Subject: Overhead gantry manipulator for dusty cells

Hello,

We are a small firm that builds loading cells to order, each for a single customer, mostly grinding shops and foundries. We need a dustproof overhead gantry manipulator on four columns. It takes parts from tables, conveyors or raised pallets, loads a machine tool and stacks the finished parts. We would take about 40 a year and don't want to redesign it for each cell.

It carries 100 kg including the gripper, with parts up to 300 mm across. We need 1.8 m by 2.0 m of working travel and 1.0 m of lift, and the gripper's mounting face must come down to 1.1 m above the floor. Speeds are 1 m/s level and 0.5 m/s up and down. It must return to a position within 0.3 mm under the same load.

A cell has 4.2 m by 4.2 m of floor and 4.8 m of headroom. Two opposite sides must stay open for pallet trucks, 2.4 m wide and 1.8 m high. We anchor with M20 bolts. Our crane lifts 500 kg, and the whole machine may weigh 2.2 t.

The air is full of abrasive dust, two shifts a day. Electrics must be IP54, and our fitters must be able to grease the guides without taking anything off the machine.

Our grippers have the ISO 9409-1-125-6-M10 flange and need one 24 V lead and 6 bar air through an 8 mm hose. Our cabinet stands beside the machine. It supplies 400 V three-phase and is laid out for 3.25 kW of motors in all. The emergency stop is category 1 to IEC 60204-1, and the load must not drop when the power fails.

We can pay about €30,000 a machine, without the cabinet. Above that our customers buy a robot instead.

Regards,
Head of projects

---

## What has to move, and how hard it stops

The estimated masses are 327 kg for the bridge with its saddles, 83 kg for the carriage and 85 kg for the ram. With 100 kg on the tool, X moves 595 kg, Y 268 kg and Z 185 kg. The worst cases are the carriage at one end of the bridge, the ram fully down, and a stop from full speed.

## Six choices

| Question | Chosen | Weighed | Why it loses |
|---|---|---|---|
| Bracing | Knee braces under the runways, ties on the other two sides | Full diagonals | They cross the 2.4 x 1.8 m openings |
| Bridge | Closed tube | HEB 160 beam | Its torsion constant is 31 cm⁴ against 5,810 cm⁴ |
| Drive | Rack and pinion | Turning ball screw | A 40 x 40 screw needs 1,500 rpm; at 2.6 m long it whirls near 1,400 and may run at about 1,100, even with both ends clamped |
| X drive | One side | Both sides | A second motor, gearbox, servo drive and rack strain the price |
| Lift guide | Rails on the ram | Rails on a hanging plate | 1.0 m of lift needs a plate down to about 1.5 m above the floor, among the parts |
| Dust | Covers, scrapers, wipers | Bellows | Packed to a tenth of their length, they leave about 1.7 m of usable X travel |

## A frame with two open sides

Columns are 200 x 200 x 8 tube on 3,200 mm centres; runways are 200 x 160 x 8. The 45-degree braces shorten the runway's free span from 3,200 to 1,996 mm. Under a 3,800 N saddle load, FL³/48EI falls from 0.57 to 0.14 mm, taking the braces as rigid. The braces also leave 2,020 mm of height at the edges of a 2.4 m wide opening.

The frame is bolted, because the crane lifts 500 kg. Six M16 hold each runway to each column head, and four M12 hold each end of a brace or tie. A column weldment weighs about 207 kg and the bare bridge weldment about 215 kg.

## A bridge that resists twist

The ram hangs 269 mm beside the bridge's centre. That twists the bridge with 185 x 9.81 x 0.269 = 488 N m. The 260 x 160 x 8 tube turns 0.08 mrad at mid-span, or 0.14 mm at the lowered tool. It sags 0.31 mm under the loaded carriage (2,630 N, FL³/48EI).

The ram also hangs 177 mm outside the nearer Y rail, with the rails 162 mm apart. This lifts the other rail's blocks with 1,815 x 177/162 = 2.0 kN, before the carriage's own weight helps. Profile rails hold in both directions.

Driving X from one side yaws the bridge. At 4 m/s² with the carriage at the far end, the moment is about 5.3 kN m. Two saddles with blocks 400 mm apart take it as 6.6 kN a block. With weight and tilt added, the life of the size 30 guides over two shifts a day is still to be worked out.

## Three drives from one set of parts

A 30-tooth, module 2 pinion moves 200 mm a turn, so 3,000 rpm through 10:1 gives 1 m/s and through 20:1 gives 0.5 m/s. The 3.25 kW is split by need:

| Axis | Motor, gearbox | Needed | Rated / peak force |
|---|---|---|---|
| X | 1 kW, 10:1 | 2,380 N to reach speed in 0.3 s | 955 / 2,865 N |
| Y | 750 W, 10:1 right-angle | 1,005 N, likewise | 693 / 2,079 N |
| Z | 1.5 kW, 20:1 | 1,815 N to hold the load | 2,834 / 8,502 N |

The X and Y figures include the rotors' inertia. At Z's peak the tooth force is 9.1 kN. The front gearbox bearing takes 9.1 x 79.5/34 = 21 kN, or about 22 kN with the helix's end thrust, and the 32006 taper roller is good for 44 kN static.

All axes share the pinion, drive plate, push block, spacer and washer, which serves the price at 40 machines a year. The drive plate is slotted, and a push screw sets the mesh.

The Z brake holds 9 x 20/0.0318 = 5.7 kN, three times the loaded ram. A belt between brake and ram would be one more part that could break and drop the load.

## Stopping before the end

At peak force X stops in 360 J/2,865 N = 126 mm and Y in 150/2,079 = 72 mm. Their limit sensors therefore trip 140 and 90 mm before the bumpers, and Z's, for a 16 mm stop, 20 mm before. That gives X 14 ms to react and Z 8 ms; the drives must be shown to be quicker. Normal moves end 10 mm earlier still. X's 2,382 mm between bumpers thus gives 2,082 mm of use.

If an X limit sensor fails with the carriage near the driven runway, that side's bumper can take two thirds of the moving mass's 300 J and the motor's 60 J. The motor's peak push adds 2,865 N x 31 mm = 89 J, which makes about 350 J. A 62 mm bumper, rated at 240 J, would bottom and could break its stop. X and Y therefore share a 72 mm bumper rated at 370 J. The 20 J to spare rest on estimated masses; if the moving parts weigh about 60 kg more, X needs a larger bumper.

## Keeping abrasive dust off the guides

- Folded covers shield the racks, and a hood closes round the Z wheels.
- Steel scrapers with nitrile wipers close both ends of each moving plate. The scrapers also meet the bumpers, so they are 10 mm thick.
- Strips cover the rail screws, which would otherwise carry dust under the wipers.
- Tubes are closed by plates, plugs, gasketed lids and split grommets.
- Felt pinions grease the racks from two lubricators. All twelve guide blocks have a nipple outside their scraper.

## Pieces and how they are made

Forty a year doesn't pay for casting patterns or press tools, so the structure is stock tube and laser-cut plate. Only its seats are milled, after welding.

| Pieces | Material | Process |
|---|---|---|
| Columns, runways, bridge, ram, braces, ties | S355 tube | Sawn, drilled, welded |
| Base plates, gussets, head ribs, flanges | S355 | Laser-cut, welded |
| Rail and rack pads | S355 flat | Sawn, welded, then milled and ground |
| Saddles, front plate, drive plates, stops | S355 | Milled |
| Deck, carriage ribs, tool plate | 6061-T6 | Milled; tool plate also turned |
| Trays, covers, skirts, hood, lids | DC01 | Laser-cut, folded |
| Scrapers, felt holders, flags, brackets, panels | S355 | Laser-cut, some folded |
| Pinion spacers and washers | C45 | Turned |
| Wipers; gaskets | NBR; foam | Laser-cut |

The deck is aluminium because it rides on the bridge. The front plate is steel, since its tail holds the lower Z blocks against the lowered ram. Guides, racks, gearboxes, motors, chains, sensors and bumpers are bought.

## Leads and air

Seven cables and the air hose rise from a connector inside one column, pass through the runway and enter the X chain. They reach a 70-way terminal strip in the bridge's end; the hose runs on unbroken. The X and Y chains bend at 75 mm, 8 diameters of the 9 mm motor cable. The Z chain bends at 50 mm, 6 diameters of the hose.

## Assembly and service

Columns stand first, then runways, braces and ties. Rails, saddles and bridge follow. The X and Y chains and the X drive go on next. Carriage and ram are joined on the bench and craned on together; the Y and Z drives, the Z chain and the tool plate come last. For work on the Z drive, an M16 screw locks the ram in one of a row of holes 100 mm apart.

## Check against the brief

| Target | Verdict |
|---|---|
| 100 kg; parts 300 mm across | Z holds 1,815 N on 2,834 N rated, but guide life is open; a 300 mm part clears ties by 49 mm and columns by 63 mm with the bumpers squeezed |
| Travel 1.8 x 2.0 x 1.0 m | X and Y met: 2.08 x 2.22 m; Z has 1.19 m as drawn, but stays open until its new bumpers are sized |
| Tool face down to 1.1 m | 0.99 m as drawn; open likewise, as the new Z bumpers may use no more than the 0.11 m to spare |
| 1 and 0.5 m/s | Met at rated motor speed |
| 0.3 mm return | To be tested; gearbox play is 0.03 mm at the rack, and the teeth add up to 0.15 mm until the mesh is set |
| Floor 4.2 x 4.2 m | Met: 3.72 x 3.76 m |
| Headroom 4.8 m | Met: 4.28 m, ram fully up |
| Openings 2.4 x 1.8 m | Met: 2.68 m between base plates, 2.02 m high |
| M20 anchors | Met: eight 24 mm holes a foot |
| 500 kg lifts; 2.2 t | Lifts met, 215 kg at most; the pieces add up to 1.9 t, 0.3 t under the limit, to be weighed |
| IP54 electrics; dust | To be tested as fitted |
| Greasing with covers on | Met: all twelve nipples are outside the scrapers |
| Gripper flange, lead, air | Met: six M10 on a 125 mm circle, a 24 V socket and a coupling for 8 mm hose |
| 400 V, 3.25 kW | Met: 1 + 0.75 + 1.5 kW at 400 V |
| Category 1 stop; load held | Brake sized for three times the load; circuit to be tested |
| 40 a year, no redesign | Met by processes without special tooling; one model serves every cell of the size above |
| €30,000 | Not costed, and to be priced before release; one X drive, shared drive parts and laser-cut plate serve it |

Weak spots still open:

- The racks are covered, not sealed. Their wear in abrasive dust is to be tested before release, and the covers need lip seals if it gets in.
- The one-sided X drive lets the bridge yaw a little while it accelerates; the return test must show that it settles.

One weak spot I don't accept, because a bumper that bottoms can break its stop:
- If a limit sensor fails, the Z bumper takes an estimated 140 J of its 150 J.

Its last 10 J are gone after 10/8,502 = 1.2 mm of the motor's peak push, so a safe end stop on Z is missed. Before release, Z needs dust-shielded hydraulic bumpers, which also take the motor's push, with stops to match; they cost some of the spare travel. Their size, their stroke and their force on the gearbox that holds up the load are still to be worked out, and the model doesn't have them. Stiffer plastic would overload that gearbox.

design.py (build123d, millimetres) builds the pieces and their assembly, and ends with product, the parts list, where each made piece names the folder of its shop programs. Its other words: bodies: what moves as one, the first standing still; joins: how the copies of a body hold; joints: a tree, each at 0 in the pose drawn; stops: copies that meet at the end of a range; couples: gears, screws, belts and cables; cables: drawn only; order: each copy with the way it comes from, and how far; show: about six seconds of the product at work; carries: the load of its use; yearly: how many are made in a year; spec: the ratings, loads, sizes and flows of such a product; drives: what moves each axis; tools: tool points with their payload. Part 1 of 4:

FILE: design.py
"""Dust-protected overhead gantry manipulator: four columns, two runways, a bridge (X), a carriage (Y) and a ram (Z)."""

from collections import namedtuple
from functools import cache
from math import acos, atan2, cos, degrees, pi, radians, sin, sqrt, tan

from build123d import *


Tube = namedtuple("Tube", "width height wall radius")
Plate = namedtuple("Plate", "length width thick")
Holes = namedtuple("Holes", "kind size points depth normal", defaults=[(0, 0, 1)])
Guide = namedtuple("Guide", "width height pitch screw bore_depth block_width block_height gap length body flange along across block_screw")
Way = namedtuple("Way", "frame pinion well guide rails rail_start rail_length blocks rack_start racks ends travel trip sensors felt bumper stop_at")
Drive = namedtuple("Drive", "ratio case angled adapter adapter_side side spigot circle screw shaft stator magnets brake encoder torque holding efficiency")
Bumper = namedtuple("Bumper", "outer length stroke joules")
Chain = namedtuple("Chain", "width height radius pitch links screw separators")
Lead = namedtuple("Lead", "d finish")

# ---- Frame
SPAN = 3200  # column centres, both ways
RUNWAY_TOP = 2480
COLUMN = Tube(200, 200, 8, 12)
RUNWAY = Tube(200, 160, 8, 12)
BRACE = Tube(100, 100, 4, 8)
TIE = Tube(90, 90, 4, 8)
RUNWAY_LENGTH, END_THICK, END_VENT, END_VENTS = 3528, 6, 18, ((-55, 55), (55, 55))
BASE, CAP, SEAT = Plate(520, 520, 25), Plate(340, 340, 20), Plate(320, 320, 10)
ANCHOR_HOLE, ANCHOR_AT, ANCHOR_BESIDE, LEVEL_AT = 24, 220, 75, 180
GUSSET, GUSSET_TIP, TIP_ROUND = Plate(150, 385, 12), 35, 0.8  # the round is a share of the tip
HEAD_RIB, HEAD_RIB_TIP, HEAD_RIB_AT = Plate(62, 280, 10), 15, 72
HEAD_BOLT_AT, HEAD_DOWEL_AT = 134, 67
BRACE_FLANGE, TIE_FLANGE, JOINT_PAD = Plate(250, 170, 12), Plate(130, 170, 12), 15
BRACE_BOLTS, TIE_BOLTS = (190, 132), (84, 132)
BRACE_RUN, BRACE_VENT_AT, VENT, TIE_Z = 475, 270, 25, 1900
COLUMN_FACE, RUNWAY_UNDER = COLUMN.width / 2, RUNWAY_TOP - RUNWAY.height
CAP_Z = RUNWAY_UNDER - SEAT.thick - CAP.thick
COLUMN_LENGTH = CAP_Z - BASE.thick
JOINT = JOINT_PAD + BRACE_FLANGE.thick
BRACE_LENGTH, TIE_LENGTH = BRACE_RUN * sqrt(2), SPAN - COLUMN.width - 2 * JOINT
BRACE_X, BRACE_Z = COLUMN_FACE + JOINT, RUNWAY_UNDER - JOINT - BRACE_RUN  # the brace's lower end

# ---- Guides, racks and pinions
PAD, PLATE_TOP = 12, 74  # heights over the beam's face: rail seat, and back of the moving plate
GUIDE_30 = Guide(28, 26, 80, 8, 12, 90, 42, 6, 98, 70, 16, 52, 72, 10)  # ISO 12090-1, size 30
GUIDE_25 = Guide(23, 22, 60, 6, 9, 70, 36, 5.5, 84, 58, 14, 45, 57, 8)  # ISO 12090-1, size 25
X_PAD_WIDTH, Y_PAD_WIDTH, RACK_PAD_WIDTH, Z_RACK_PAD_WIDTH, Z_RAIL_PAD_WIDTH = 35, 30, 20, 80, 90
DATUM_WIDTH, DATUM_HEIGHT, DATUM_PIN, DATUM_PROUD = 5, 4, 8, 5  # each rail lies against a shoulder, and each master block against a pin
NIPPLE_AT, NIPPLE_LENGTH, LONG_NIPPLE_LENGTH = 7, 32, 182  # under the block's top; from its end
RUNNING = 0.04
DIAMOND_PLAY = 0.03  # a diamond pin's head is so much under its H7 hole
MODULE, TEETH, FELT_TEETH, FEED, PRESSURE_ANGLE, BACKLASH = 2, 30, 18, 200, 20, 0.15
TOOTH_PITCH, PINION_RADIUS = FEED / TEETH, FEED / (2 * pi)
FELT_RADIUS, HELIX = PINION_RADIUS * FELT_TEETH / TEETH, acos(pi * MODULE / TOOTH_PITCH)
FLANK = tan(radians(PRESSURE_ANGLE)) / cos(HELIX)
RACK, RACK_HOLE_AT, RACK_HOLE_PITCH, RACK_DOWEL_AT = 24, 8, 125, 30
RACK_LONG, RACK_CUT, RACK_SHORT = 1000, 800, 500
PINION_WIDTH, PINION_LENGTH, PINION_HUB, PINION_WELL = 26, 40, 42, 78
UNMESH = 10.5  # how far a wheel backs off its rack to pass the cover's lip
FELT_WELL, HOLDER, HOLDER_BOLTS, HOLDER_BOLTS_AT = 54, Plate(60, 70, 6), 44, -32
SHAFT, KEY, KEY_START = 25, Plate(36, 8, 7), PAD + 1  # DIN 6885 B 8 x 7
SPACER_OUTER, WASHER_OUTER, WASHER_THICK = 34, 38, 5
DRIVE_PLATE, DRIVE_BOLTS, DRIVE_SLOT = Plate(102, 180, 15), (80, 150), 4
PUSH_BLOCK, PUSH_AT, PUSH_BOLTS = Plate(100, 20, 15), 108, 82
GEAR_SIDE, GEAR_HEAD, GEAR_SPIGOT, GEAR_CIRCLE, GEAR_NOSE, GEAR_ANGLE_AT = 96, 26, 80, 100, 30, 61
GEAR_BEARING, GEAR_BEARINGS_AT, INPUT_HUB = (30, 55, 17), (-27, 7), 32  # 32006 taper rollers, C0 44 kN; the front one bears 22 kN at the Z drive's peak
GEAR_FACE = PLATE_TOP + DRIVE_PLATE.thick
SHOULDER = GEAR_FACE - GEAR_NOSE - 2
SPACER_LENGTH = SHOULDER - PAD - PINION_LENGTH
MOTOR_FLANGE, MOTOR_SHAFT, MOTOR_PILOT, MOTOR_RPM = 12, 35, 4, 3000
POWER_THREAD, SIGNAL_THREAD, SOCKET_BASE, SOCKET_STUB, PLUG_LENGTH = 17, 12, 6, 9, 36
BRAKE_SHARE, DISC_SHARE, CODE_DISC, REAR_WALL = 0.8, 0.7, 36, 3  # the shares are of the motor's side
DRIVES = {  # the loaded X and Y axes have 5 and 8 times their rotors' inertia
    "X": Drive(10, 82, False, 10, 120, 120, 110, 145, 6, 19, 42, 84, 18, 3, 3.2, 5, 0.95),
    "Y": Drive(10, 70, True, 10, 84, 80, 70, 90, 6, 19, 100, 46, 34, 26, 2.4, 3.2, 0.92),
    "Z": Drive(20, 107, False, 16, 130, 130, 110, 145, 8, 22, 120, 65, 40, 30, 4.8, 9, 0.94),
}

# ---- Stops, sensors and dust guards
STOP, STOP_BOLTS = Plate(108, 75, 25), 88
STOP_FOOT, STOP_FOOT_THICK, STOP_BOLTS_AT = 27, 10, 14  # from the bumper's seat
RAM_STOP, RAM_STOP_ARCH = Plate(104, 70, 25), (36, -16)  # the arch's radius and centre
RAIL_STOP, RAIL_STOP_BOLTS, RAIL_STOP_AT = Plate(100, 70, 48), (-14, 38), 10
BUMPER, RAM_BUMPER, BUMPER_AT, BUMPER_SCREW = Bumper(72, 63, 31, 370), Bumper(47, 41, 20, 150), 50, 12
FLAG, LIMIT_FLAG, FLAG_SCREW_AT, HOME = Plate(50, 12, 5), Plate(176, 12, 5), 9, 250
SENSOR_LENGTH, SENSOR_GAP, AXLE_TOP, CLIP = 80, 1, 102, (9, 18.5, 1.1)  # DIN 6799
CLIP_Z = PAD + RACK + 0.1
SCRAPER_THICK, SCRAPER_HOLE, GUARD_GAP = 10, 7.5, 8
NOTCH_GAP, WIPER_THICK, WIPER_LAND, WIPER_SQUEEZE = 3, 3, 8, 0.2
COVER_LENGTH, COVER_THICK, COVER_HEIGHT, COVER_BOLTS = 1400, 1.5, 41.5, (50, 350)  # the bolts count from both ends
COVER_FOOT, COVER_SCREW_AT, COVER_WEB, COVER_LIP = -26, -17.5, -8, 30  # from the rack's back
HOOD_ENDS, HOOD_SIDES, HOOD_DEPTH, HOOD_FLANGE, HOOD_BOLTS = (-42, 98), (106, 186), 45, 20, (-15, 75)  # over the Z wheels
SKIRT_THICK, SKIRT_AT, SKIRT_FLANGE, SKIRT_SCREW_AT, SKIRT_BOLTS = 2, -102, 22, -88, (0, 200, 400)

# ---- Bridge. Sizes along an axis count from its pinion, sizes across from the middle of its beam.
BRIDGE, BRIDGE_LENGTH, BRIDGE_X, BRIDGE_AT = Tube(260, 160, 8, 12), 3388, -935, 285
SADDLE_ENDS, SADDLE_SIDES = (-53, 455), (-110, 130)
SADDLE_THICK = PLATE_TOP - PAD - GUIDE_30.block_height
FOOT, FOOT_BOLT_AT, FOOT_BOLTS, FOOT_DOWEL_AT, FOOT_SLOT = Plate(334, 210, 15), 148, (-80, -10, 65), -48, 8
SADDLE_SCRAPER_BOLTS, DECK_SCRAPER_BOLTS, FRONT_SCRAPER_BOLTS = (-70, 50, 110), (-92, 55, 120), (-70, 35, 90)
BRIDGE_UNDER = RUNWAY_TOP + PLATE_TOP + FOOT.thick
BRIDGE_TOP, BRIDGE_SIDE = BRIDGE_UNDER + BRIDGE.height, BRIDGE.width / 2
LID_THICK, LID_SKIRT, LID_SCREW_AT, LID_BOLTS = 1.5, 34, 18, 90
GASKET_THICK, GASKET_FITTED, GASKET_SLEEVE, RAIL_STRIP = 6, 4, 10, 0.3

# ---- Carriage and ram
CARRIAGE_Y, RAM_AT = -330, 350
DECK_ENDS, DECK_SIDES = (-76, 506), (-135, 138)
DECK_THICK = PLATE_TOP - PAD - GUIDE_25.block_height
DECK_TOP, Z_PINION = BRIDGE_TOP + PLATE_TOP, 2900
FRONT_ENDS, FRONT_SIDES, FRONT_STEP, FRONT_TAIL, FRONT_RADIUS = (-52, 348), (-155, 300), 130, (-110, 180), 12
FRONT_BOLTS, FRONT_DOWELS = (-50, 30, 100, 170), (-10, 135)
RIB, RIB_TIPS, RIBS_AT, RIB_FRONT_BOLTS, RIB_DECK_BOLTS = Plate(150, 80, 16), (35, 20), (65, 460), (25, 60), (45, 110)
RAM, RAM_LENGTH, RAM_TOP, RAM_PAD_LENGTH, RAM_CAP_THICK = Tube(120, 120, 4, 8), 2040, 3060, 1810, 4
LOCK_AT, LOCK_PITCH, LOCK_SCREW, LOCK_LENGTH, LOCK_PARKED = (-25, -95), 100, 16, 90, 20  # the parked screw's tip stands so far off the ram's face
RAM_FACE = BRIDGE_X - DECK_SIDES[0] + PLATE_TOP
RAM_X, RAM_FOOT = RAM_FACE + RAM.height / 2, Plate(140, 140, 12)
TOOL_OUTER, TOOL_THICK, TOOL_RECESS, TOOL_RECESS_DEPTH, TOOL_CIRCLE = 160, 20, 80, 8, 125  # ISO 9409-1-125-6-M10
TOOL_PILOT, TOOL_PILOT_LENGTH, TOOL_BOLTS, TOOL_DOWEL_AT = 25, 8, 71, -48
TOOL_Z = RAM_TOP - RAM_LENGTH - RAM_FOOT.thick - TOOL_THICK

# ---- Trays, chains and electrics
TRAY, TRAY_LIP, TRAY_BOLTS, TRAY_ARMS = Plate(2700, 130, 2), 26, 100, (-1300, 0, 1300)
TRAY_HOLE, TRAY_HOLE_PITCH, TRAY_HOLE_AT = 7, 75, 17  # the row along the chain trays' sides
OUTER_TRAY_X, OUTER_TRAY_Y, OUTER_TRAY_ARMS = 60, -1785, (-1315, -90, 1135)
INNER_TRAY_X, INNER_TRAY_Y = -250, -1410
BRIDGE_TRAY_X = BRIDGE_X - 365
ARM_WIDTH, ARM_THICK = 40, 12
RUNWAY_ARM, INNER_ARM, BRIDGE_ARM = (-115, 155), (-90, 70), (-430, 75)  # ends, from the tray's middle
LAY = 12  # the pitch of the leads in a loom
CHAIN, RAM_CHAIN = Chain(70, 40, 75, 40, 66, 5, (-LAY, 0, LAY)), Chain(44, 26, 50, 30, 54, 4, (0,))  # no lead bends under 6 diameters
CHAIN_WALL, CHAIN_BOLTS, CHAIN_LIP, SEPARATOR = 4, 22, 6, 2
X_BEND, Y_BEND, Z_BEND, Z_CHAIN_END = BRIDGE_X - 185, CARRIAGE_Y + 80, 2840, 1265
PORT, PORT_Z, LOCAL_PORT, FAR_PORT_Y, RISER = 60, 2620, (-1470, 2665), 1480, 80  # cable holes
GLAND, GLAND_BOLTS, HAND_HOLE, FEED_Z = Plate(170, 124, 8), (140, 100), 90, RUNWAY_TOP - RUNWAY.height / 2
X_CHAIN_FLOOR, Y_CHAIN_FLOOR = PORT_Z - 2 * CHAIN.radius - CHAIN.height / 2, BRIDGE_UNDER + TRAY.thick
CHAIN_SHELF, BRACKET_THICK = Plate(55, 120, 6), 5
TOW_ENDS, TOW_SHELF, TOW_TONGUE, TOW_HEIGHT, TOW_LIP, TOW_BOLTS = (160, 525), 215, 70, 84, (115, 25, 55), (190, 330, 470)
TOW_Z, TOW_CHAIN_AT = Y_CHAIN_FLOOR + 2 * CHAIN.radius - BRACKET_THICK, BRIDGE_X - BRIDGE_TRAY_X
CHAIN_PLATE, CHAIN_PLATE_BOLTS = Plate(165, 60, BRACKET_THICK), (15, 45)
SOCKET_BRACKET, SOCKET_Z, SOCKET_PITCH, SOCKET_AT, SOCKET_BOLTS = Plate(90, 50, BRACKET_THICK), 1110, 30, 30, 66
PANEL, PANEL_Z, PANEL_BOLTS, CONNECTOR_AT, BUTTON_AT = Plate(130, 300, BRACKET_THICK), 1100, (106, 276), -55, 85
CONNECTOR, CONNECTOR_FLANGE, CONNECTOR_BOLTS, CONNECTOR_CUTOUT = Plate(43, 120, 29), Plate(43, 140, 4), (32, 130), (35, 113)  # bulkhead housing, size 24B
CONNECTOR_PORT, BUTTON_PORT, BUTTON_THREAD = 80, 50, 22
SHELF, SHELF_Y, SHELF_Z, SHELF_LEG, SHELF_BOLTS = Plate(232, 130, BRACKET_THICK), -1600, BRIDGE_UNDER + 16, 45, 80
STRIP, STRIP_AT, STRIP_BOLTS, STRIP_PITCH = Plate(182, 60, 92), (0, 30), 196, 5.2
OILER, OILER_HEIGHT, OILER_BOLTS, SADDLE_OILER_AT, DECK_OILER_AT = 50, 90, 64, (85, 90), (105, 75)
HUB, HUB_AT, HUB_BOLTS, HUB_PITCH = Plate(150, 54, 20), (315, 45), 136, 28

# ---- Leads, and where each lies in its loom, in steps of LAY
POWER, FEEDBACK, SIGNAL = Lead(9, "orange rubber"), Lead(7, "green rubber"), Lead(8, "grey rubber")
AIR, SENSE, TOOL_LEAD, OIL = Lead(8, "light blue plastic"), Lead(4, "black rubber"), Lead(6, "grey rubber"), Lead(4, "white plastic")
EARTH = Lead(4, "#b4cd1e plastic")
FEED_LAY = tuple((lead, k // 2 - 1.5, k % 2 - 0.5) for k, lead in enumerate((FEEDBACK, FEEDBACK, SIGNAL, FEEDBACK, POWER, POWER, POWER, AIR)))
GLAND_LAY = tuple((lead, u, -v) for lead, u, v in FEED_LAY)
LOCAL_LAY = ((POWER, 0.2, -0.8), (FEEDBACK, 1.4, -0.8), (SENSE, -0.8, 0), (SENSE, 0, 0.5), (SENSE, 0.8, 1))
BRIDGE_LAY = ((POWER, 0.5, -0.5), (FEEDBACK, -0.5, -0.5), (POWER, -0.5, 0.5), (FEEDBACK, -1.5, 0.5), (SIGNAL, 0.5, 0.5), (AIR, 1.5, 0.5), (EARTH, 1.5, -0.5))
TOW_LOOM_AT, MOTOR_LOOM_AT, MOTOR_LOOM_Z, RAM_LOOM_AT, RAM_LOOM_Z = 180, DECK_ENDS[0] + 12, 10, 87, 32  # on the carriage
GRIP_FOOT, GRIP_SCREW_AT, GRIP_BAND = 3, 10, 1.5
GRIPS = {"Tow cable grip": (4 * LAY, 2 * LAY, CHAIN.height / 2), "Motor cable grip": (3 * LAY, 2 * LAY, CHAIN.height / 2),
         "Deck cable grip": (LAY + POWER.d, LAY, MOTOR_LOOM_Z), "Ram cable grip": (AIR.d + 1, 2 * LAY + 1, RAM_LOOM_Z)}  # the loom's width, height and rise
TOW_GRIPS, DECK_GRIPS = [(500, TOW_LOOM_AT), (200, TOW_LOOM_AT + LAY / 2)], [(MOTOR_LOOM_AT, 95), (463, RAM_LOOM_AT)]
PANEL_EARTH, COLUMN_EARTH, DECK_EARTH, LID_EARTH_AT, WALL_EARTH_AT, STUD_Z = (34, -105), (34, -220), (360, 118), 10, 50, 2660
LUG_THICK, LUG_LENGTH, LUG_BARREL, STUD_FLANGE, BOLT_SEAL = 1, 20, 6, 1, 1

# ---- Screws: clearance hole (ISO 273), coarse pitch, head and key (ISO 4762), counterbore
CLEAR = {4: 4.5, 5: 5.5, 6: 6.6, 8: 9, 10: 11, 12: 13.5, 16: 17.5}
PITCH = {4: 0.7, 5: 0.8, 6: 1, 8: 1.25, 10: 1.5, 12: 1.75, 16: 2}
HEAD = {4: (7, 3), 5: (8.5, 4), 6: (10, 5), 8: (13, 6), 10: (16, 8), 12: (18, 10), 16: (24, 14)}
COUNTERBORE = {6: 11, 8: 14, 10: 18}
WASHERS = {8: (8.4, 16, 1.6), 12: (13, 24, 2.5)}  # ISO 7089
FINE_NUT, LOCK_NUT = (SIGNAL_THREAD, 18, 6), (LOCK_SCREW, 24, 8)  # ISO 4035
SUNK_HEAD, LEAD_IN = 2.24, 0.5  # ISO 10642 head, in diameters; chamfer at seats

X, Y, Z = Vector(1, 0, 0), Vector(0, 1, 0), Vector(0, 0, 1)
ON_FLOOR = (Align.CENTER, Align.CENTER, Align.MIN)


def place(origin, x_dir, z_dir):
    return Plane(origin, x_dir, z_dir).location


def over_scrapers(ends):
    return ends[0] - SCRAPER_THICK, ends[1] + SCRAPER_THICK


# Each way's frame lies on the middle line of its beam's face: x along the travel, y from the rack toward the pinion.
# With the X bumpers fully squeezed, a load 380 wide still clears the cross tie.
# At peak force the loaded axes stop from full speed in 125, 75 and 16 mm; the limit sensors trip further than that before the bumpers.
WAYS = {
    "X": Way(Pos(0, -SPAN / 2, RUNWAY_TOP), (BRIDGE_X - BRIDGE_AT, -15), PINION_WELL, GUIDE_30, (69,), -1735, 3040, (0, 400), -1680, (RACK_LONG, RACK_LONG, RACK_CUT),
             over_scrapers(SADDLE_ENDS), (-391, 1991), 140, ((68, 15), (94, 29), (68, 43)), 85, BUMPER, (-5, 0)),
    "Y": Way(place((BRIDGE_X, 0, BRIDGE_TOP), Y, Z), (CARRIAGE_Y - RAM_AT, 8), PINION_WELL + 6, GUIDE_25, (70, -92), -1655, 3120, (120, 460), -1600, (RACK_LONG, RACK_LONG, RACK_CUT),
             over_scrapers(DECK_ENDS), (-836, 1586), 90, ((368, 10), (390, 26), (368, 42)), 110, BUMPER, (0, 0)),
    "Z": Way(place((RAM_FACE, CARRIAGE_Y, RAM_TOP), -Z, -X), (RAM_TOP - Z_PINION, 140), PINION_WELL + 6, GUIDE_25, (-40, 40), 33, 1740, (0, 300), 38, (RACK_LONG, RACK_SHORT),
             over_scrapers(FRONT_ENDS), (-30, 1220), 20, ((57, -14), (80, 0), (57, 14)), 75, RAM_BUMPER, (0, PAD)),
}


# ==== Patterns

def grid(along, across, x=0, y=0):
    return sorted({(x + i * along / 2, y + j * across / 2) for i in (-1, 1) for j in (-1, 1)})


def ring(circle, count=4, start=45):
    return [(circle / 2 * cos(a), circle / 2 * sin(a)) for a in (radians(start + 360 * k / count) for k in range(count))]


def at_height(z, points):
    return [(x, y, z) for x, y in points]


def rail_holes(guide, length):
    return range(guide.pitch // 2, length, guide.pitch)


def rack_holes(length):
    return [RACK_HOLE_PITCH * (k + 0.5) for k in range(length // RACK_HOLE_PITCH)]


def rack_dowels(length):
    return [RACK_DOWEL_AT, length - RACK_DOWEL_AT]


def along_racks(racks, pattern):
    return [sum(racks[:k]) + x for k, length in enumerate(racks) for x in pattern(length)]


def rack_back(way):
    return way.pinion[1] - PINION_RADIUS - RACK + MODULE


def felt_centre(way):
    return way.felt, way.pinion[1] - PINION_RADIUS + FELT_RADIUS


def well_centre(way):
    return 0, way.pinion[1] + (way.well - PINION_WELL) / 2


def felt_well(way):
    return way.felt, felt_centre(way)[1] + UNMESH / 2


def holder_bolts(way):
    x, y = felt_well(way)
    return grid(HOLDER_BOLTS, 0, x, y + HOLDER_BOLTS_AT)


def block_bolts(way, side=1):
    return [p for x in way.blocks for y in way.rails for p in grid(way.guide.along, way.guide.across, x, side * y)]


def datum_pins(way):
    return [(x, max(way.rails) + (way.guide.block_width + DATUM_PIN) / 2) for x in way.blocks]


def bumper_seats(way):
    return [way.pinion[0] + end + travel + sign * way.bumper.length for sign, end, travel in zip((-1, 1), way.ends, way.travel)]


RAIL_STOP_X = bumper_seats(WAYS["X"])[1] + RAIL_STOP.length / 2


def stop_bolts(way, side=1):
    low, high = (grid(0, STOP_BOLTS, x + inward * STOP_BOLTS_AT, side * way.stop_at[0]) for inward, x in zip((1, -1), bumper_seats(way)))
    return low + ([(RAIL_STOP_X + x, side * RAIL_STOP_AT) for x in RAIL_STOP_BOLTS] if way is WAYS["X"] else high)


def flag_centres(way):
    """Low limit, reference and high limit, each in its own sensor's track. A limit flag covers its sensor until the bumper is fully squeezed."""
    inset = way.trip - LIMIT_FLAG.length / 2
    shifts = (way.travel[0] + inset, way.travel[0] + HOME, way.travel[1] - inset)
    return [(way.pinion[0] + x + shift, y) for (x, y), shift in zip(way.sensors, shifts)]


def flag_screws(flag, centre=(0, 0)):
    return grid(flag.length - 2 * FLAG_SCREW_AT, 0, *centre)


def flag_bolts(way):
    return [p for flag, centre in zip((LIMIT_FLAG, FLAG, LIMIT_FLAG), flag_centres(way)) for p in flag_screws(flag, centre)]


def cover_screws(length):
    return [*COVER_BOLTS, *[length - x for x in reversed(COVER_BOLTS)]]


def cover_bolts(way):
    lengths = [sum(way.racks)] if way is WAYS["Z"] else [COVER_LENGTH] * 2
    return [(way.rack_start + k * length + x, rack_back(way) + COVER_SCREW_AT) for k, length in enumerate(lengths) for x in cover_screws(length)]


HEAD_BOLTS = [(i * HEAD_BOLT_AT, j * HEAD_BOLT_AT) for i in (-1, 0, 1) for j in (-1, 1)]
HEAD_DOWELS = [(s * HEAD_DOWEL_AT, s * HEAD_BOLT_AT) for s in (-1, 1)]
FOOT_SCREWS = [p for y in FOOT_BOLTS for p in grid(2 * FOOT_BOLT_AT, 0, 0, y)]
FOOT_DOWELS = grid(2 * FOOT_BOLT_AT, 0, 0, FOOT_DOWEL_AT)
FOOT_CLAMPS = [p for low, high in zip(FOOT_BOLTS, FOOT_BOLTS[1:]) for p in grid(2 * FOOT_BOLT_AT, 0, 0, (low + high) / 2)]
DECK_SEAM = Z_PINION - DECK_TOP  # the deck's top, down the front plate
FRONT_SCREWS = [(DECK_SEAM + DECK_THICK / 2, y) for y in FRONT_BOLTS] + [(DECK_SEAM - up, RAM_AT - x) for x in RIBS_AT for up in RIB_FRONT_BOLTS]
RIB_SCREWS = [(x, DECK_SIDES[0] + back) for x in RIBS_AT for back in RIB_DECK_BOLTS]
HOOD_SCREWS = [(x, HOOD_SIDES[1] + HOOD_FLANGE - 8) for x in HOOD_BOLTS]
SADDLE_UNIT_SCREWS = grid(0, OILER_BOLTS, *SADDLE_OILER_AT)
DECK_UNIT_SCREWS = grid(OILER_BOLTS, 0, *DECK_OILER_AT) + grid(0, HUB_BOLTS, *HUB_AT)
SHELF_UNIT_SCREWS = grid(STRIP_BOLTS, 0, *STRIP_AT)
LOCK_HOLES = [WAYS["Z"].pinion[0] + LOCK_AT[0] + lift for lift in range(0, WAYS["Z"].travel[1], LOCK_PITCH)]
SHELF_WALL, SHELF_SCREW_Z = BRIDGE_SIDE - BRIDGE.wall, SHELF_LEG - 14
TOW_LINK = (Y_BEND + 1.5 * CHAIN.pitch - WAYS["Y"].pinion[0], TOW_CHAIN_AT)
CHAIN_PLATE_LINK = (PLATE_TOP + RAM.height / 2, RAM_CHAIN.pitch / 2)
HUB_PORTS = [((k - 1.5) * HUB_PITCH, s * HUB_PITCH / 2) for s in (-1, 1) for k in range(4)]


def lid_bolts(side, ends=(-1, 1)):
    return [(end * (BRIDGE_LENGTH / 2 - LID_SCREW_AT), side * BRIDGE_SIDE, (s * LID_BOLTS - BRIDGE.height) / 2) for end in ends for s in (-1, 1)]


# ==== Machined holes, piece by piece

def tight(dowel):
    """The reamer for a hole that holds its m6 dowel."""
    return round(0.998 * dowel, 2)


def rail_pad_holes(guide, length, start=0):
    # Drill and tap run on into the beam's wall under each pad, where they aren't drawn
    return [Holes("tap", guide.screw, [(start + x, 0, PAD) for x in rail_holes(guide, length)], PAD)]


def rack_pad_holes(racks, start=0, y=0):
    """The dowel holes are drilled and reamed through the racks, once a gauge rack has set the pitch across their joints."""
    return [Holes(kind, size, [(start + x, y, PAD) for x in along_racks(racks, pattern)], PAD) for kind, size, pattern in (("tap", 6, rack_holes), ("ream", tight(6), rack_dowels))]


def ram_pad_holes(rail):
    way = WAYS["Z"]
    stops = [(x + outward * RAM_STOP.thick / 2, 0, PAD) for outward, x in zip((-1, 1), bumper_seats(way))]
    common = rail_pad_holes(way.guide, way.rail_length, way.rail_start) + [Holes("tap", 10, stops, PAD)]
    if rail < 0:
        return common + [Holes("plain", CLEAR[LOCK_SCREW], [(x, LOCK_AT[1] - rail, PAD) for x in LOCK_HOLES], PAD)]
    return common + [Holes("tap", 5, [(x, y - rail, PAD) for x, y in cover_bolts(way)], PAD), *rack_pad_holes(way.racks, way.rack_start, rack_back(way) + RACK_HOLE_AT - rail)]


def beam_holes(way, tube):
    return [Holes("tap", size, at_height(0, points), tube.radius) for size, points in ((10, stop_bolts(way)), (5, cover_bolts(way)), (4, flag_bolts(way)))]


def drive_holes(way, thick):
    y, felt = way.pinion[1], [felt_centre(way)] * (way is WAYS["Z"])
    return [Holes("tap", 8, at_height(thick, grid(*DRIVE_BOLTS, 0, y)), thick),
            Holes("tap", 6, at_height(thick, grid(PUSH_BOLTS, 0, 0, y + PUSH_AT)), thick),
            Holes("fine", SIGNAL_THREAD, at_height(thick, [*way.sensors, *felt]), thick),
            Holes("ream", tight(DATUM_PIN), at_height(thick, datum_pins(way)), thick)]


def scraper_holes(ends, bolts, thick, side=1):
    return [Holes("blind", 6, [(x, side * y, thick / 2) for y in bolts], 12, way) for x, way in zip(ends, (-X, X))]


def saddle_holes(side):
    thick = SADDLE_THICK
    return [Holes("bored", 10, at_height(thick, block_bolts(WAYS["X"], side)), thick),
            Holes("tap", 12, [(BRIDGE_AT + x, side * y, thick) for x, y in FOOT_SCREWS], thick),
            Holes("blind", 5, [(x, side * SKIRT_SCREW_AT, 0) for x in SKIRT_BOLTS], 10, -Z),
            *scraper_holes(SADDLE_ENDS, SADDLE_SCRAPER_BOLTS, thick, side)]


def arm_holes(*pitches):
    return [Holes("tap", 5, at_height(ARM_THICK, [p for pitch in pitches for p in grid(pitch, 0)]), ARM_THICK)]


HOLES = {
    "base_plate": [Holes("tap", 16, at_height(BASE.thick, grid(2 * LEVEL_AT, 2 * LEVEL_AT)), BASE.thick)],
    "feed_column": [*[Holes("plain", size, [(PANEL_Z + up - BASE.thick, 0, 0)], COLUMN.wall) for size, up in ((CONNECTOR_PORT, CONNECTOR_AT), (BUTTON_PORT, BUTTON_AT))],
                    Holes("tap", 5, [(PANEL_Z + COLUMN_EARTH[1] - BASE.thick, -COLUMN_EARTH[0], 0)], COLUMN.wall),
                    Holes("tap", 6, [(PANEL_Z + up - BASE.thick, y, 0) for y, up in grid(*PANEL_BOLTS)], COLUMN.wall)],
    "cap_plate": [Holes("tap", 16, at_height(CAP.thick, HEAD_BOLTS), CAP.thick), Holes("ream", tight(12), at_height(CAP.thick, HEAD_DOWELS), CAP.thick)],
    "seat_plate": [Holes("plain", CLEAR[16], at_height(SEAT.thick, HEAD_BOLTS), SEAT.thick), Holes("ream", 12, at_height(0, HEAD_DOWELS), SEAT.thick, -Z)],
    "brace_pad": [Holes("tap", 12, at_height(JOINT_PAD, grid(*BRACE_BOLTS)), JOINT_PAD)],
    "tie_pad": [Holes("tap", 12, at_height(JOINT_PAD, grid(*TIE_BOLTS)), JOINT_PAD)],
    "knee_brace": [Holes("plain", VENT, [(s * BRACE_VENT_AT, -BRACE.width / 2, 0) for s in (-1, 1)], BRACE.wall, -Y)],
    "drive_runway": beam_holes(WAYS["X"], RUNWAY) + [
        Holes("plain", RISER, [(SPAN / 2, 0, -RUNWAY.height)], RUNWAY.wall, -Z),
        Holes("plain", HAND_HOLE, [(SPAN / 2, RUNWAY.width / 2, FEED_Z - RUNWAY_TOP)], RUNWAY.wall, Y),
        Holes("tap", 6, [(x, RUNWAY.width / 2, z) for x, z in grid(*GLAND_BOLTS, SPAN / 2, FEED_Z - RUNWAY_TOP)], RUNWAY.wall, Y)],
    "idler_runway": [Holes("tap", 10, at_height(0, stop_bolts(WAYS["X"], -1)), RUNWAY.wall)],
    "x_rail_pad": rail_pad_holes(GUIDE_30, WAYS["X"].rail_length // 2),
    "y_rail_pad": rail_pad_holes(GUIDE_25, WAYS["Y"].rail_length // 2),
    "rack_pad": rack_pad_holes([RACK_LONG]),
    "cut_rack_pad": rack_pad_holes([RACK_CUT]),
    "z_rail_pad": ram_pad_holes(WAYS["Z"].rails[0]),
    "z_rack_pad": ram_pad_holes(WAYS["Z"].rails[1]),
    "runway_arm": arm_holes(TRAY_BOLTS),
    "inner_arm": arm_holes(TRAY_BOLTS, CHAIN_BOLTS),
    "bridge_arm": arm_holes(TRAY_BOLTS, CHAIN_BOLTS),
    "bridge": beam_holes(WAYS["Y"], BRIDGE) + [
        Holes("plain", PORT, [(x, BRIDGE_SIDE, z - BRIDGE_TOP) for x, z in ((INNER_TRAY_Y, PORT_Z), (FAR_PORT_Y, PORT_Z), LOCAL_PORT)], BRIDGE.wall, Y),
        Holes("plain", CLEAR[5], [(x, -BRIDGE_SIDE, SHELF_Z + SHELF_SCREW_Z - BRIDGE_TOP) for x, _ in grid(SHELF_BOLTS, 0, SHELF_Y)], BRIDGE.wall, -Y),
        Holes("tap", 5, [(WALL_EARTH_AT - BRIDGE_LENGTH / 2, -BRIDGE_SIDE, STUD_Z - BRIDGE_TOP)], BRIDGE.wall, -Y),
        *[Holes("tap", 5, lid_bolts(side), BRIDGE.wall, Y * side) for side in (-1, 1)]],
    "bridge_foot": [Holes("plain", CLEAR[12], at_height(FOOT.thick, FOOT_SCREWS), FOOT.thick), Holes("ream", 10, at_height(0, FOOT_DOWELS), FOOT.thick, -Z)],
    "idler_foot": [Holes("plain", CLEAR[6], at_height(FOOT.thick, FOOT_CLAMPS), FOOT.thick)],
    "chain_shelf": [Holes("tap", 5, at_height(CHAIN_SHELF.thick, grid(0, CHAIN_BOLTS, CHAIN.pitch / 2)), CHAIN_SHELF.thick)],
    "drive_saddle": saddle_holes(1) + drive_holes(WAYS["X"], SADDLE_THICK) + [
        Holes("ream", tight(10), [(BRIDGE_AT + x, y, SADDLE_THICK) for x, y in FOOT_DOWELS], SADDLE_THICK),
        Holes("blind", 5, at_height(SADDLE_THICK, SADDLE_UNIT_SCREWS + holder_bolts(WAYS["X"])), 12)],
    "idler_saddle": saddle_holes(-1),
    "deck": drive_holes(WAYS["Y"], DECK_THICK) + [
        Holes("bored", 8, at_height(DECK_THICK, block_bolts(WAYS["Y"])), DECK_THICK),
        Holes("blind", 5, at_height(DECK_THICK, [*DECK_UNIT_SCREWS, *holder_bolts(WAYS["Y"]), *DECK_GRIPS, DECK_EARTH]), 12),
        Holes("bored", 8, at_height(0, RIB_SCREWS), DECK_THICK, -Z),
        Holes("blind", 8, [(RAM_AT - y, DECK_SIDES[0], DECK_THICK / 2) for y in FRONT_BOLTS], 16, -Y),
        Holes("dowel", tight(6), [(RAM_AT - y, DECK_SIDES[0], DECK_THICK / 2) for y in FRONT_DOWELS], 18, -Y),
        Holes("blind", 6, [(x, DECK_SIDES[1], DECK_THICK / 2) for x in TOW_BOLTS], 14, Y),
        *scraper_holes(DECK_ENDS, DECK_SCRAPER_BOLTS, DECK_THICK)],
    "front_plate": drive_holes(WAYS["Z"], DECK_THICK) + [
        Holes("bored", 8, at_height(DECK_THICK, block_bolts(WAYS["Z"])), DECK_THICK),
        Holes("bored", 8, at_height(0, FRONT_SCREWS), DECK_THICK, -Z),
        Holes("dowel", 6, [(DECK_SEAM + DECK_THICK / 2, y, DECK_THICK) for y in FRONT_DOWELS], 16),  # blind, so that the pins are shut in
        Holes("blind", 6, [(Z_PINION - Z_BEND + down, FRONT_SIDES[0], DECK_THICK / 2) for down in CHAIN_PLATE_BOLTS], 14, -Y),
        Holes("tap", LOCK_SCREW, [(*LOCK_AT, DECK_THICK)], DECK_THICK),
        Holes("blind", 5, at_height(0, HOOD_SCREWS), 10, -Z),
        *scraper_holes(FRONT_ENDS, FRONT_SCRAPER_BOLTS, DECK_THICK)],
    "carriage_rib": [Holes("blind", 8, [(0, y, RIB.thick / 2) for y in RIB_FRONT_BOLTS], 16, -X), Holes("blind", 8, [(x, 0, RIB.thick / 2) for x in RIB_DECK_BOLTS], 16, -Y)],
    "drive_plate": [Holes("bored", 6, at_height(0, ring(GEAR_CIRCLE)), DRIVE_PLATE.thick, -Z)],
    "push_block": [Holes("plain", CLEAR[6], at_height(PUSH_BLOCK.thick, grid(PUSH_BOLTS, 0)), PUSH_BLOCK.thick),
                   Holes("tap", 6, [(0, PUSH_BLOCK.width / 2, PUSH_BLOCK.thick / 2)], PUSH_BLOCK.width, Y)],
    "end_stop": [Holes("blind", BUMPER_SCREW, [(0, BUMPER_AT, STOP.thick)], 14),
                 Holes("plain", CLEAR[10], [(x, STOP_FOOT_THICK, STOP.thick + STOP_BOLTS_AT) for x, _ in grid(STOP_BOLTS, 0)], STOP_FOOT_THICK, Y)],
    "ram_stop": [Holes("tap", BUMPER_SCREW, [(0, BUMPER_AT, RAM_STOP.thick)], RAM_STOP.thick),
                 Holes("bored", 10, [(x, RAM_STOP.width, RAM_STOP.thick / 2) for x in WAYS["Z"].rails], RAM_STOP.width, Y)],
    "rail_stop": [Holes("blind", BUMPER_SCREW, [(-RAIL_STOP.length / 2, BUMPER_AT, RAIL_STOP.thick / 2)], 14, -X),
                  Holes("bored", 10, [(x, RAIL_STOP.width, RAIL_STOP.thick / 2) for x in RAIL_STOP_BOLTS], RAIL_STOP.width, Y)],
    **{piece: [Holes("sunk", 4, at_height(flag.thick, flag_screws(flag)), flag.thick)] for piece, flag in (("flag", FLAG), ("limit_flag", LIMIT_FLAG))},
    "ram": [Holes("tap", 4, at_height(0, flag_bolts(WAYS["Z"])), RAM.wall),
            Holes("tap", 4, [(RAM_TOP - z, -RAM.width / 2, (s * pitch - RAM.height) / 2)
                             for z, pitch in ((Z_CHAIN_END, CHAIN_BOLTS), (SOCKET_Z + SOCKET_AT, SOCKET_BOLTS)) for s in (-1, 1)], RAM.wall, -Y)],
    "ram_foot": [Holes("ream", TOOL_PILOT, [(0, 0, 0)], RAM_FOOT.thick, -Z), Holes("ream", tight(6), [(TOOL_DOWEL_AT, 0, 0)], RAM_FOOT.thick, -Z),
                 Holes("tap", 8, at_height(0, grid(TOOL_BOLTS, TOOL_BOLTS)), RAM_FOOT.thick, -Z)],
    "tool_plate": [Holes("bored", 8, at_height(0, grid(TOOL_BOLTS, TOOL_BOLTS)), TOOL_THICK, -Z), Holes("tap", 10, at_height(0, ring(TOOL_CIRCLE, 6, 30)), TOOL_THICK, -Z),
                   Holes("ream", 10, [(TOOL_CIRCLE / 2, 0, 0)], TOOL_THICK, -Z), Holes("ream", 6, [(TOOL_DOWEL_AT, 0, 0)], TOOL_THICK, -Z)],
    "tow_arm": [Holes("tap", 5, at_height(BRACKET_THICK, grid(0, CHAIN_BOLTS, *TOW_LINK) + TOW_GRIPS), BRACKET_THICK)],
    "chain_plate": [Holes("tap", RAM_CHAIN.screw, at_height(BRACKET_THICK, grid(CHAIN_BOLTS, 0, *CHAIN_PLATE_LINK)), BRACKET_THICK)],
    "socket_bracket": [Holes("fine", SIGNAL_THREAD, at_height(BRACKET_THICK, grid(SOCKET_PITCH, 0, 0, SOCKET_AT)), BRACKET_THICK)],
    "connector_panel": [Holes("tap", size, at_height(PANEL.thick, points), PANEL.thick) for size, points in ((4, grid(*CONNECTOR_BOLTS, 0, CONNECTOR_AT)), (5, [PANEL_EARTH]))],
    "terminal_shelf": [Holes("tap", 5, at_height(SHELF.thick, SHELF_UNIT_SCREWS), SHELF.thick),
                       Holes("tap", 5, [(SHELF_WALL, y, SHELF_SCREW_Z) for _, y in grid(0, SHELF_BOLTS)], SHELF.thick, X)],
}


# ==== Features that many pieces share

def drill(piece):
    """Cuts the piece's machined holes into the part being built."""
    for kind, size, points, depth, normal in HOLES[piece]:
        with Locations(*[Plane(p, z_dir=normal) for p in points]):
            if kind == "bored":
                CounterBoreHole(CLEAR[size] / 2, COUNTERBORE[size] / 2, size + 1, depth)
            elif kind == "sunk":
                CounterSinkHole(CLEAR[size] / 2, SUNK_HEAD * size / 2, depth, 90)
            elif kind in ("ream", "dowel"):
                CounterSinkHole(size / 2, size / 2 + LEAD_IN, depth, 90)
            else:
                Hole(size / 2, depth)
            if kind == "blind":
                Hole((size - PITCH[size]) / 2, depth + 3 * PITCH[size])


def outline(points):
    return Face(Wire.make_polygon(points))


def rectangle(xs, ys):
    return outline([(xs[0], ys[0]), (xs[1], ys[0]), (xs[1], ys[1]), (xs[0], ys[1])])


def slab(xs, ys, zs, mode=Mode.ADD):
    extrude(Plane.XY.offset(zs[0]) * rectangle(xs, ys), zs[1] - zs[0], Z, mode=mode)


def rod(diameter, start, end, mode=Mode.ADD):
    with Locations((0, 0, min(start, end))):
        Cylinder(diameter / 2, abs(end - start), align=ON_FLOOR, mode=mode)


def turned(*profile):
    """Revolves (diameter, height) corners about z."""
    revolve(Plane.XZ * outline([(d / 2, z) for d, z in profile]), Axis.Z)


def blank(plate, corner, holes=()):
    """A rectangle with round corners and cut holes, given as (diameter, points)."""
    with BuildSketch() as sketch:
        RectangleRounded(plate.length, plate.width, corner)
        for diameter, points in holes:
            with Locations(*points):
                Circle(diameter / 2, mode=Mode.SUBTRACT)
    return sketch.sketch


def tube_section(tube):
    with BuildSketch() as sketch:
        RectangleRounded(tube.width, tube.height, tube.radius)
        RectangleRounded(tube.width - 2 * tube.wall, tube.height - 2 * tube.wall, tube.radius - tube.wall, mode=Mode.SUBTRACT)
    return sketch.sketch


def beam(tube, start, length):
    """A tube along x, with its top face at z = 0."""
    extrude(Plane((start, 0, -tube.height / 2), Y, X) * tube_section(tube), length, X)


def folded(thick, *corners):
    """The section of a sheet bent along this centre line, with an inner radius of 1.5 thicknesses."""
    with BuildSketch() as sketch:
        with BuildLine():
            FilletPolyline(*corners, radius=2 * thick)
        trace(line_width=thick)
    return sketch.sketch


def flat_bar(piece, ends, sides, thick):
    with BuildPart() as bar:
        slab(ends, sides, (0, thick))
        drill(piece)
    return bar.part


def centred(size):
    return -size / 2, size / 2


def rail_pad(piece, guide, length, width, side=1):
    """The rail's middle is y = 0, and its datum shoulder lies on this side."""
    edge = guide.width / 2 + DATUM_WIDTH
    with BuildPart() as pad:
        slab((0, length), (side * (edge - width), side * edge), (0, PAD))
        slab((0, length), (side * guide.width / 2, side * edge), (PAD, PAD + DATUM_HEIGHT))
        drill(piece)
    return pad.part


# ==== Columns, braces and ties

@cache
def make_base_plate():
    beside = [(s * x, s * y) for s in (-1, 1) for x, y in ((ANCHOR_AT, -ANCHOR_BESIDE), (ANCHOR_BESIDE, -ANCHOR_AT))]
    with BuildPart() as plate:
        extrude(blank(BASE, 6, [(ANCHOR_HOLE, grid(2 * ANCHOR_AT, 2 * ANCHOR_AT) + beside)]), BASE.thick)
        drill("base_plate")
    return plate.part


@cache
def make_column():
    with BuildPart() as column:
        beam(COLUMN, 0, COLUMN_LENGTH)
    return column.part


@cache
def make_feed_column():
    with BuildPart() as column:
        beam(COLUMN, 0, COLUMN_LENGTH)
        drill("feed_column")
    return column.part


def gusset(plate, tip, snipe=10):
    with BuildPart() as web:
        extrude(outline([(snipe, 0), (plate.length, 0), (plate.length, snipe), (tip, plate.width), (0, plate.width), (0, snipe)]), plate.thick, Z)
        fillet(web.edges().filter_by(Axis.Z).group_by(Axis.Y)[-1].sort_by(Axis.X)[-1], TIP_ROUND * tip)
    return web.part


@cache
def make_foot_gusset():
    return gusset(GUSSET, GUSSET_TIP)


@cache
def make_head_rib():
    return gusset(HEAD_RIB, HEAD_RIB_TIP)


@cache
def make_cap_plate():
    with BuildPart() as plate:
        extrude(blank(CAP, 6, [(RISER, [(0, 0)])]), CAP.thick)
        drill("cap_plate")
    return plate.part


def joint_pad(piece, flange):
    with BuildPart() as pad:
        extrude(blank(flange, 6), JOINT_PAD)
        drill(piece)
    return pad.part


def joint_flange(flange, bolts):
    with BuildPart() as plate:
        extrude(blank(flange, 6, [(CLEAR[12], grid(*bolts)), (VENT, [(0, 0)])]), flange.thick)
    return plate.part


@cache
def make_brace_pad():
    return joint_pad("brace_pad", BRACE_FLANGE)


@cache
def make_tie_pad():
    return joint_pad("tie_pad", TIE_FLANGE)


@cache
def make_brace_flange():
    return joint_flange(BRACE_FLANGE, BRACE_BOLTS)


@cache
def make_tie_flange():
    return joint_flange(TIE_FLANGE, TIE_BOLTS)


@cache
def make_knee_brace():
    half, mitre = BRACE_LENGTH / 2, BRACE.height
    with BuildPart() as brace:
        extrude(Plane.YZ * tube_section(BRACE), half + mitre, both=True)
        extrude(Plane.XZ * outline([(-half - mitre, -mitre), (half + mitre, -mitre), (half - mitre, mitre), (mitre - half, mitre)]), BRACE.width, both=True, mode=Mode.INTERSECT)
        drill("knee_brace")
    return brace.part


@cache
def make_cross_tie():
    with BuildPart() as tie:
        beam(TIE, -TIE_LENGTH / 2, TIE_LENGTH)
    return tie.part


# ==== Runways

def drilled_beam(piece, tube, start, length):
    with BuildPart() as member:
        beam(tube, start, length)
        drill(piece)
    return member.part


@cache
def make_drive_runway():
    return drilled_beam("drive_runway", RUNWAY, -RUNWAY_LENGTH / 2, RUNWAY_LENGTH)


@cache
def make_idler_runway():
    return drilled_beam("idler_runway", RUNWAY, -RUNWAY_LENGTH / 2, RUNWAY_LENGTH)


@cache
def make_seat_plate():
    with BuildPart() as plate:
        extrude(blank(SEAT, 6, [(RISER, [(0, 0)])]), SEAT.thick)
        drill("seat_plate")
    return plate.part


@cache
def make_runway_end_plate():
    with BuildPart() as plate:
        extrude(blank(Plate(RUNWAY.width, RUNWAY.height, END_THICK), RUNWAY.radius, [(END_VENT, END_VENTS)]), END_THICK)
    return plate.part


# On runways and bridge the pads lie end to end, in lengths that fit the long mill's table

@cache
def make_x_rail_pad():
    return rail_pad("x_rail_pad", GUIDE_30, WAYS["X"].rail_length / 2, X_PAD_WIDTH)


@cache
def make_rack_pad():
    return flat_bar("rack_pad", (0, RACK_LONG), centred(RACK_PAD_WIDTH), PAD)


@cache
def make_cut_rack_pad():
    return flat_bar("cut_rack_pad", (0, RACK_CUT), centred(RACK_PAD_WIDTH), PAD)


@cache
def make_runway_arm():
    return flat_bar("runway_arm", RUNWAY_ARM, centred(ARM_WIDTH), ARM_THICK)


@cache
def make_inner_arm():
    return flat_bar("inner_arm", INNER_ARM, centred(ARM_WIDTH), ARM_THICK)


def tray(points, side_holes=0):
    side, floor = (TRAY.width - TRAY.thick) / 2, TRAY.thick / 2
    with BuildPart() as channel:
        extrude(Plane.YZ * folded(TRAY.thick, (-side, TRAY_LIP), (-side, floor), (side, floor), (side, TRAY_LIP)), TRAY.length / 2, both=True)
        with Locations(*points):
            Hole(CLEAR[5] / 2, TRAY.thick)
        if side_holes:
            with Locations(Plane.XZ * Pos(0, TRAY_HOLE_AT)), GridLocations(TRAY_HOLE_PITCH, 0, side_holes, 1):
                Hole(TRAY_HOLE / 2, TRAY.width)
    return channel.part


def tray_bolts(arms):
    return [p for x in arms for p in grid(0, TRAY_BOLTS, x)]


@cache
def make_cable_tray():
    """Carries the leads and hoses of the cell's own equipment."""
    return tray(tray_bolts(OUTER_TRAY_ARMS))


@cache
def make_chain_tray():
    return tray(tray_bolts(TRAY_ARMS) + grid(0, CHAIN_BOLTS, TRAY_ARMS[-1]), TRAY.length // TRAY_HOLE_PITCH)


def rack_cover(length, height):
    half = COVER_THICK / 2
    with BuildPart() as cover:
        section = folded(COVER_THICK, (COVER_FOOT, half), (COVER_WEB + half, half), (COVER_WEB + half, height - half), (COVER_LIP, height - half))
        extrude(Plane.YZ * section, length, X)
        with Locations(*[(x, COVER_SCREW_AT) for x in cover_screws(length)]):
            Hole(CLEAR[5] / 2, COVER_THICK)
    return cover.part


@cache
def make_rack_cover():
    return rack_cover(COVER_LENGTH, COVER_HEIGHT)


def stop_block(plate, thick):
    """The stop stands on its edge y = 0."""
    with BuildSketch() as sketch:
        RectangleRounded(plate.length, plate.width, 2, align=(Align.CENTER, Align.MIN))
    extrude(sketch.sketch, thick)


@cache
def make_end_stop():
    """A fully squeezed bumper pushes with 27 kN, which pulls 17 kN on each M10 of the foot."""
    with BuildPart() as stop:
        stop_block(STOP, STOP.thick + STOP_FOOT)
        slab(centred(STOP.length), (STOP_FOOT_THICK, STOP.width), (STOP.thick, STOP.thick + STOP_FOOT), Mode.SUBTRACT)
        drill("end_stop")
    return stop.part


@cache
def make_rail_stop():
    """Stands beside the X rail, at its high end."""
    with BuildPart() as stop:
        stop_block(RAIL_STOP, RAIL_STOP.thick)
        drill("rail_stop")
    return stop.part


@cache
def make_ram_stop():
    """Arches over the pads' shoulders. Its bumper pushes with 15 kN at most, which pulls 30 kN on each M10."""
    radius, centre = RAM_STOP_ARCH
    with BuildPart() as stop:
        stop_block(RAM_STOP, RAM_STOP.thick)
        with Locations((0, centre)):
            rod(2 * radius, 0, RAM_STOP.thick, Mode.SUBTRACT)
        drill("ram_stop")
    return stop.part

@cache
def make_flag():
    return flat_bar("flag", centred(FLAG.length), centred(FLAG.width), FLAG.thick)


@cache
def make_limit_flag():
    return flat_bar("limit_flag", centred(LIMIT_FLAG.length), centred(LIMIT_FLAG.width), LIMIT_FLAG.thick)


@cache
def make_gland_plate():
    """Closes the hand hole over the feed column, and carries the feed loom's grommet."""
    with BuildPart() as plate:
        extrude(blank(GLAND, 8, [(CLEAR[6], grid(*GLAND_BOLTS)), (PORT, [(0, 0)])]), GLAND.thick)
    return plate.part


@cache
def make_gland_gasket():
    with BuildPart() as gasket:
        extrude(blank(GLAND, 8, [(GASKET_SLEEVE, grid(*GLAND_BOLTS)), (HAND_HOLE + 4, [(0, 0)])]), GASKET_THICK)
    return gasket.part


@cache
def make_connector_panel():
    with BuildPart() as panel:  # the button's hole is 22.3 to IEC 60947-5-1
        extrude(blank(PANEL, 8, [(CLEAR[6], grid(*PANEL_BOLTS)), (BUTTON_THREAD + 0.3, [(0, BUTTON_AT)])]), PANEL.thick)
        extrude(Pos(0, CONNECTOR_AT) * blank(Plate(*CONNECTOR_CUTOUT, PANEL.thick), 3), PANEL.thick, mode=Mode.SUBTRACT)
        drill("connector_panel")
    return panel.part


@cache
def make_panel_gasket():
    with BuildPart() as gasket:
        extrude(blank(PANEL, 8, [(GASKET_SLEEVE, grid(*PANEL_BOLTS))]), GASKET_THICK)
        extrude(blank(Plate(PANEL.length - 44, PANEL.width - 36, GASKET_THICK), 8), GASKET_THICK, mode=Mode.SUBTRACT)
    return gasket.part


# ==== Bridge

def wells(way):
    """The openings through which the pinion and, on X and Y, the felt wheel lift out."""
    return [(well_centre(way), way.well)] + [(felt_well(way), FELT_WELL)] * (way is not WAYS["Z"])


def cut_wells(way, thick):
    for centre, diameter in wells(way):
        with Locations((*centre, thick)):
            Hole(diameter / 2, thick)


@cache
def make_drive_saddle():
    with BuildPart() as saddle:
        slab(SADDLE_ENDS, SADDLE_SIDES, (0, SADDLE_THICK))
        cut_wells(WAYS["X"], SADDLE_THICK)
        drill("drive_saddle")
    return saddle.part


@cache
def make_idler_saddle():
    with BuildPart() as saddle:
        slab(SADDLE_ENDS, (-SADDLE_SIDES[1], -SADDLE_SIDES[0]), (0, SADDLE_THICK))
        drill("idler_saddle")
    return saddle.part


@cache
def make_skirt():
    """Hangs from its flange under the saddle; the flange's top is z = 0."""
    half, middle = SKIRT_THICK / 2, SKIRT_BOLTS[1]
    with BuildPart() as skirt:
        section = folded(SKIRT_THICK, (SKIRT_AT + SKIRT_FLANGE, -half), (SKIRT_AT + half, -half), (SKIRT_AT + half, GUARD_GAP - PLATE_TOP + SADDLE_THICK))
        extrude(Plane.YZ * section, middle - SADDLE_ENDS[0] - 1, both=True)
        with Locations(*[(x - middle, SKIRT_SCREW_AT) for x in SKIRT_BOLTS]):
            Hole(CLEAR[5] / 2, SKIRT_THICK)
    return skirt.part


def rail_notch(guide):
    return guide.width + 2 * (DATUM_WIDTH + NOTCH_GAP)


def scraper(way, sides, bolts, plate_thick):
    """Closes the end of a moving plate, carries the rail wipers and meets the bumper, with notches over rails and rack cover."""
    back, half = rack_back(way), rail_notch(way.guide) / 2
    with BuildPart() as plate:
        slab(sides, (way.stop_at[1] + GUARD_GAP, PLATE_TOP), (0, SCRAPER_THICK))
        for rail in way.rails:
            slab((rail - half, rail + half), (0, PLATE_TOP - plate_thick - 2), (0, SCRAPER_THICK), Mode.SUBTRACT)
        slab((back + COVER_WEB - NOTCH_GAP, back + COVER_LIP + NOTCH_GAP), (0, COVER_HEIGHT + NOTCH_GAP), (0, SCRAPER_THICK), Mode.SUBTRACT)
        fillet(plate.edges().filter_by(Axis.Z), 3)
        with Locations(*[(x, PLATE_TOP - plate_thick / 2) for x in bolts]):
            Hole(SCRAPER_HOLE / 2, SCRAPER_THICK)
    return plate.part


def wiper(guide):
    """Fills the scraper's notch and presses on the rail's top and raceways; y = 0 is the rail's seat"""
    with BuildPart() as lip:
        slab(centred(rail_notch(guide) + 2 * WIPER_LAND), (guide.gap, guide.block_height - 0.5), (0, WIPER_THICK))
        extrude(rail_profile(guide, -WIPER_SQUEEZE), WIPER_THICK, Z, mode=Mode.SUBTRACT)
        with Locations((0, guide.block_height - NIPPLE_AT)):
            Hole(3, WIPER_THICK)
    return lip.part


@cache
def make_saddle_wiper():
    return wiper(GUIDE_30)


@cache
def make_carriage_wiper():
    return wiper(GUIDE_25)


@cache
def make_saddle_scraper():
    return scraper(WAYS["X"], SADDLE_SIDES, SADDLE_SCRAPER_BOLTS, SADDLE_THICK)


@cache
def make_deck_scraper():
    return scraper(WAYS["Y"], (DECK_SIDES[0] + 1, DECK_SIDES[1] - 1), DECK_SCRAPER_BOLTS, DECK_THICK)


@cache
def make_front_scraper():
    return scraper(WAYS["Z"], (FRONT_TAIL[0] + FRONT_RADIUS, FRONT_TAIL[1] - FRONT_RADIUS), FRONT_SCRAPER_BOLTS, DECK_THICK)


@cache
def make_bridge():
    return drilled_beam("bridge", BRIDGE, -BRIDGE_LENGTH / 2, BRIDGE_LENGTH)
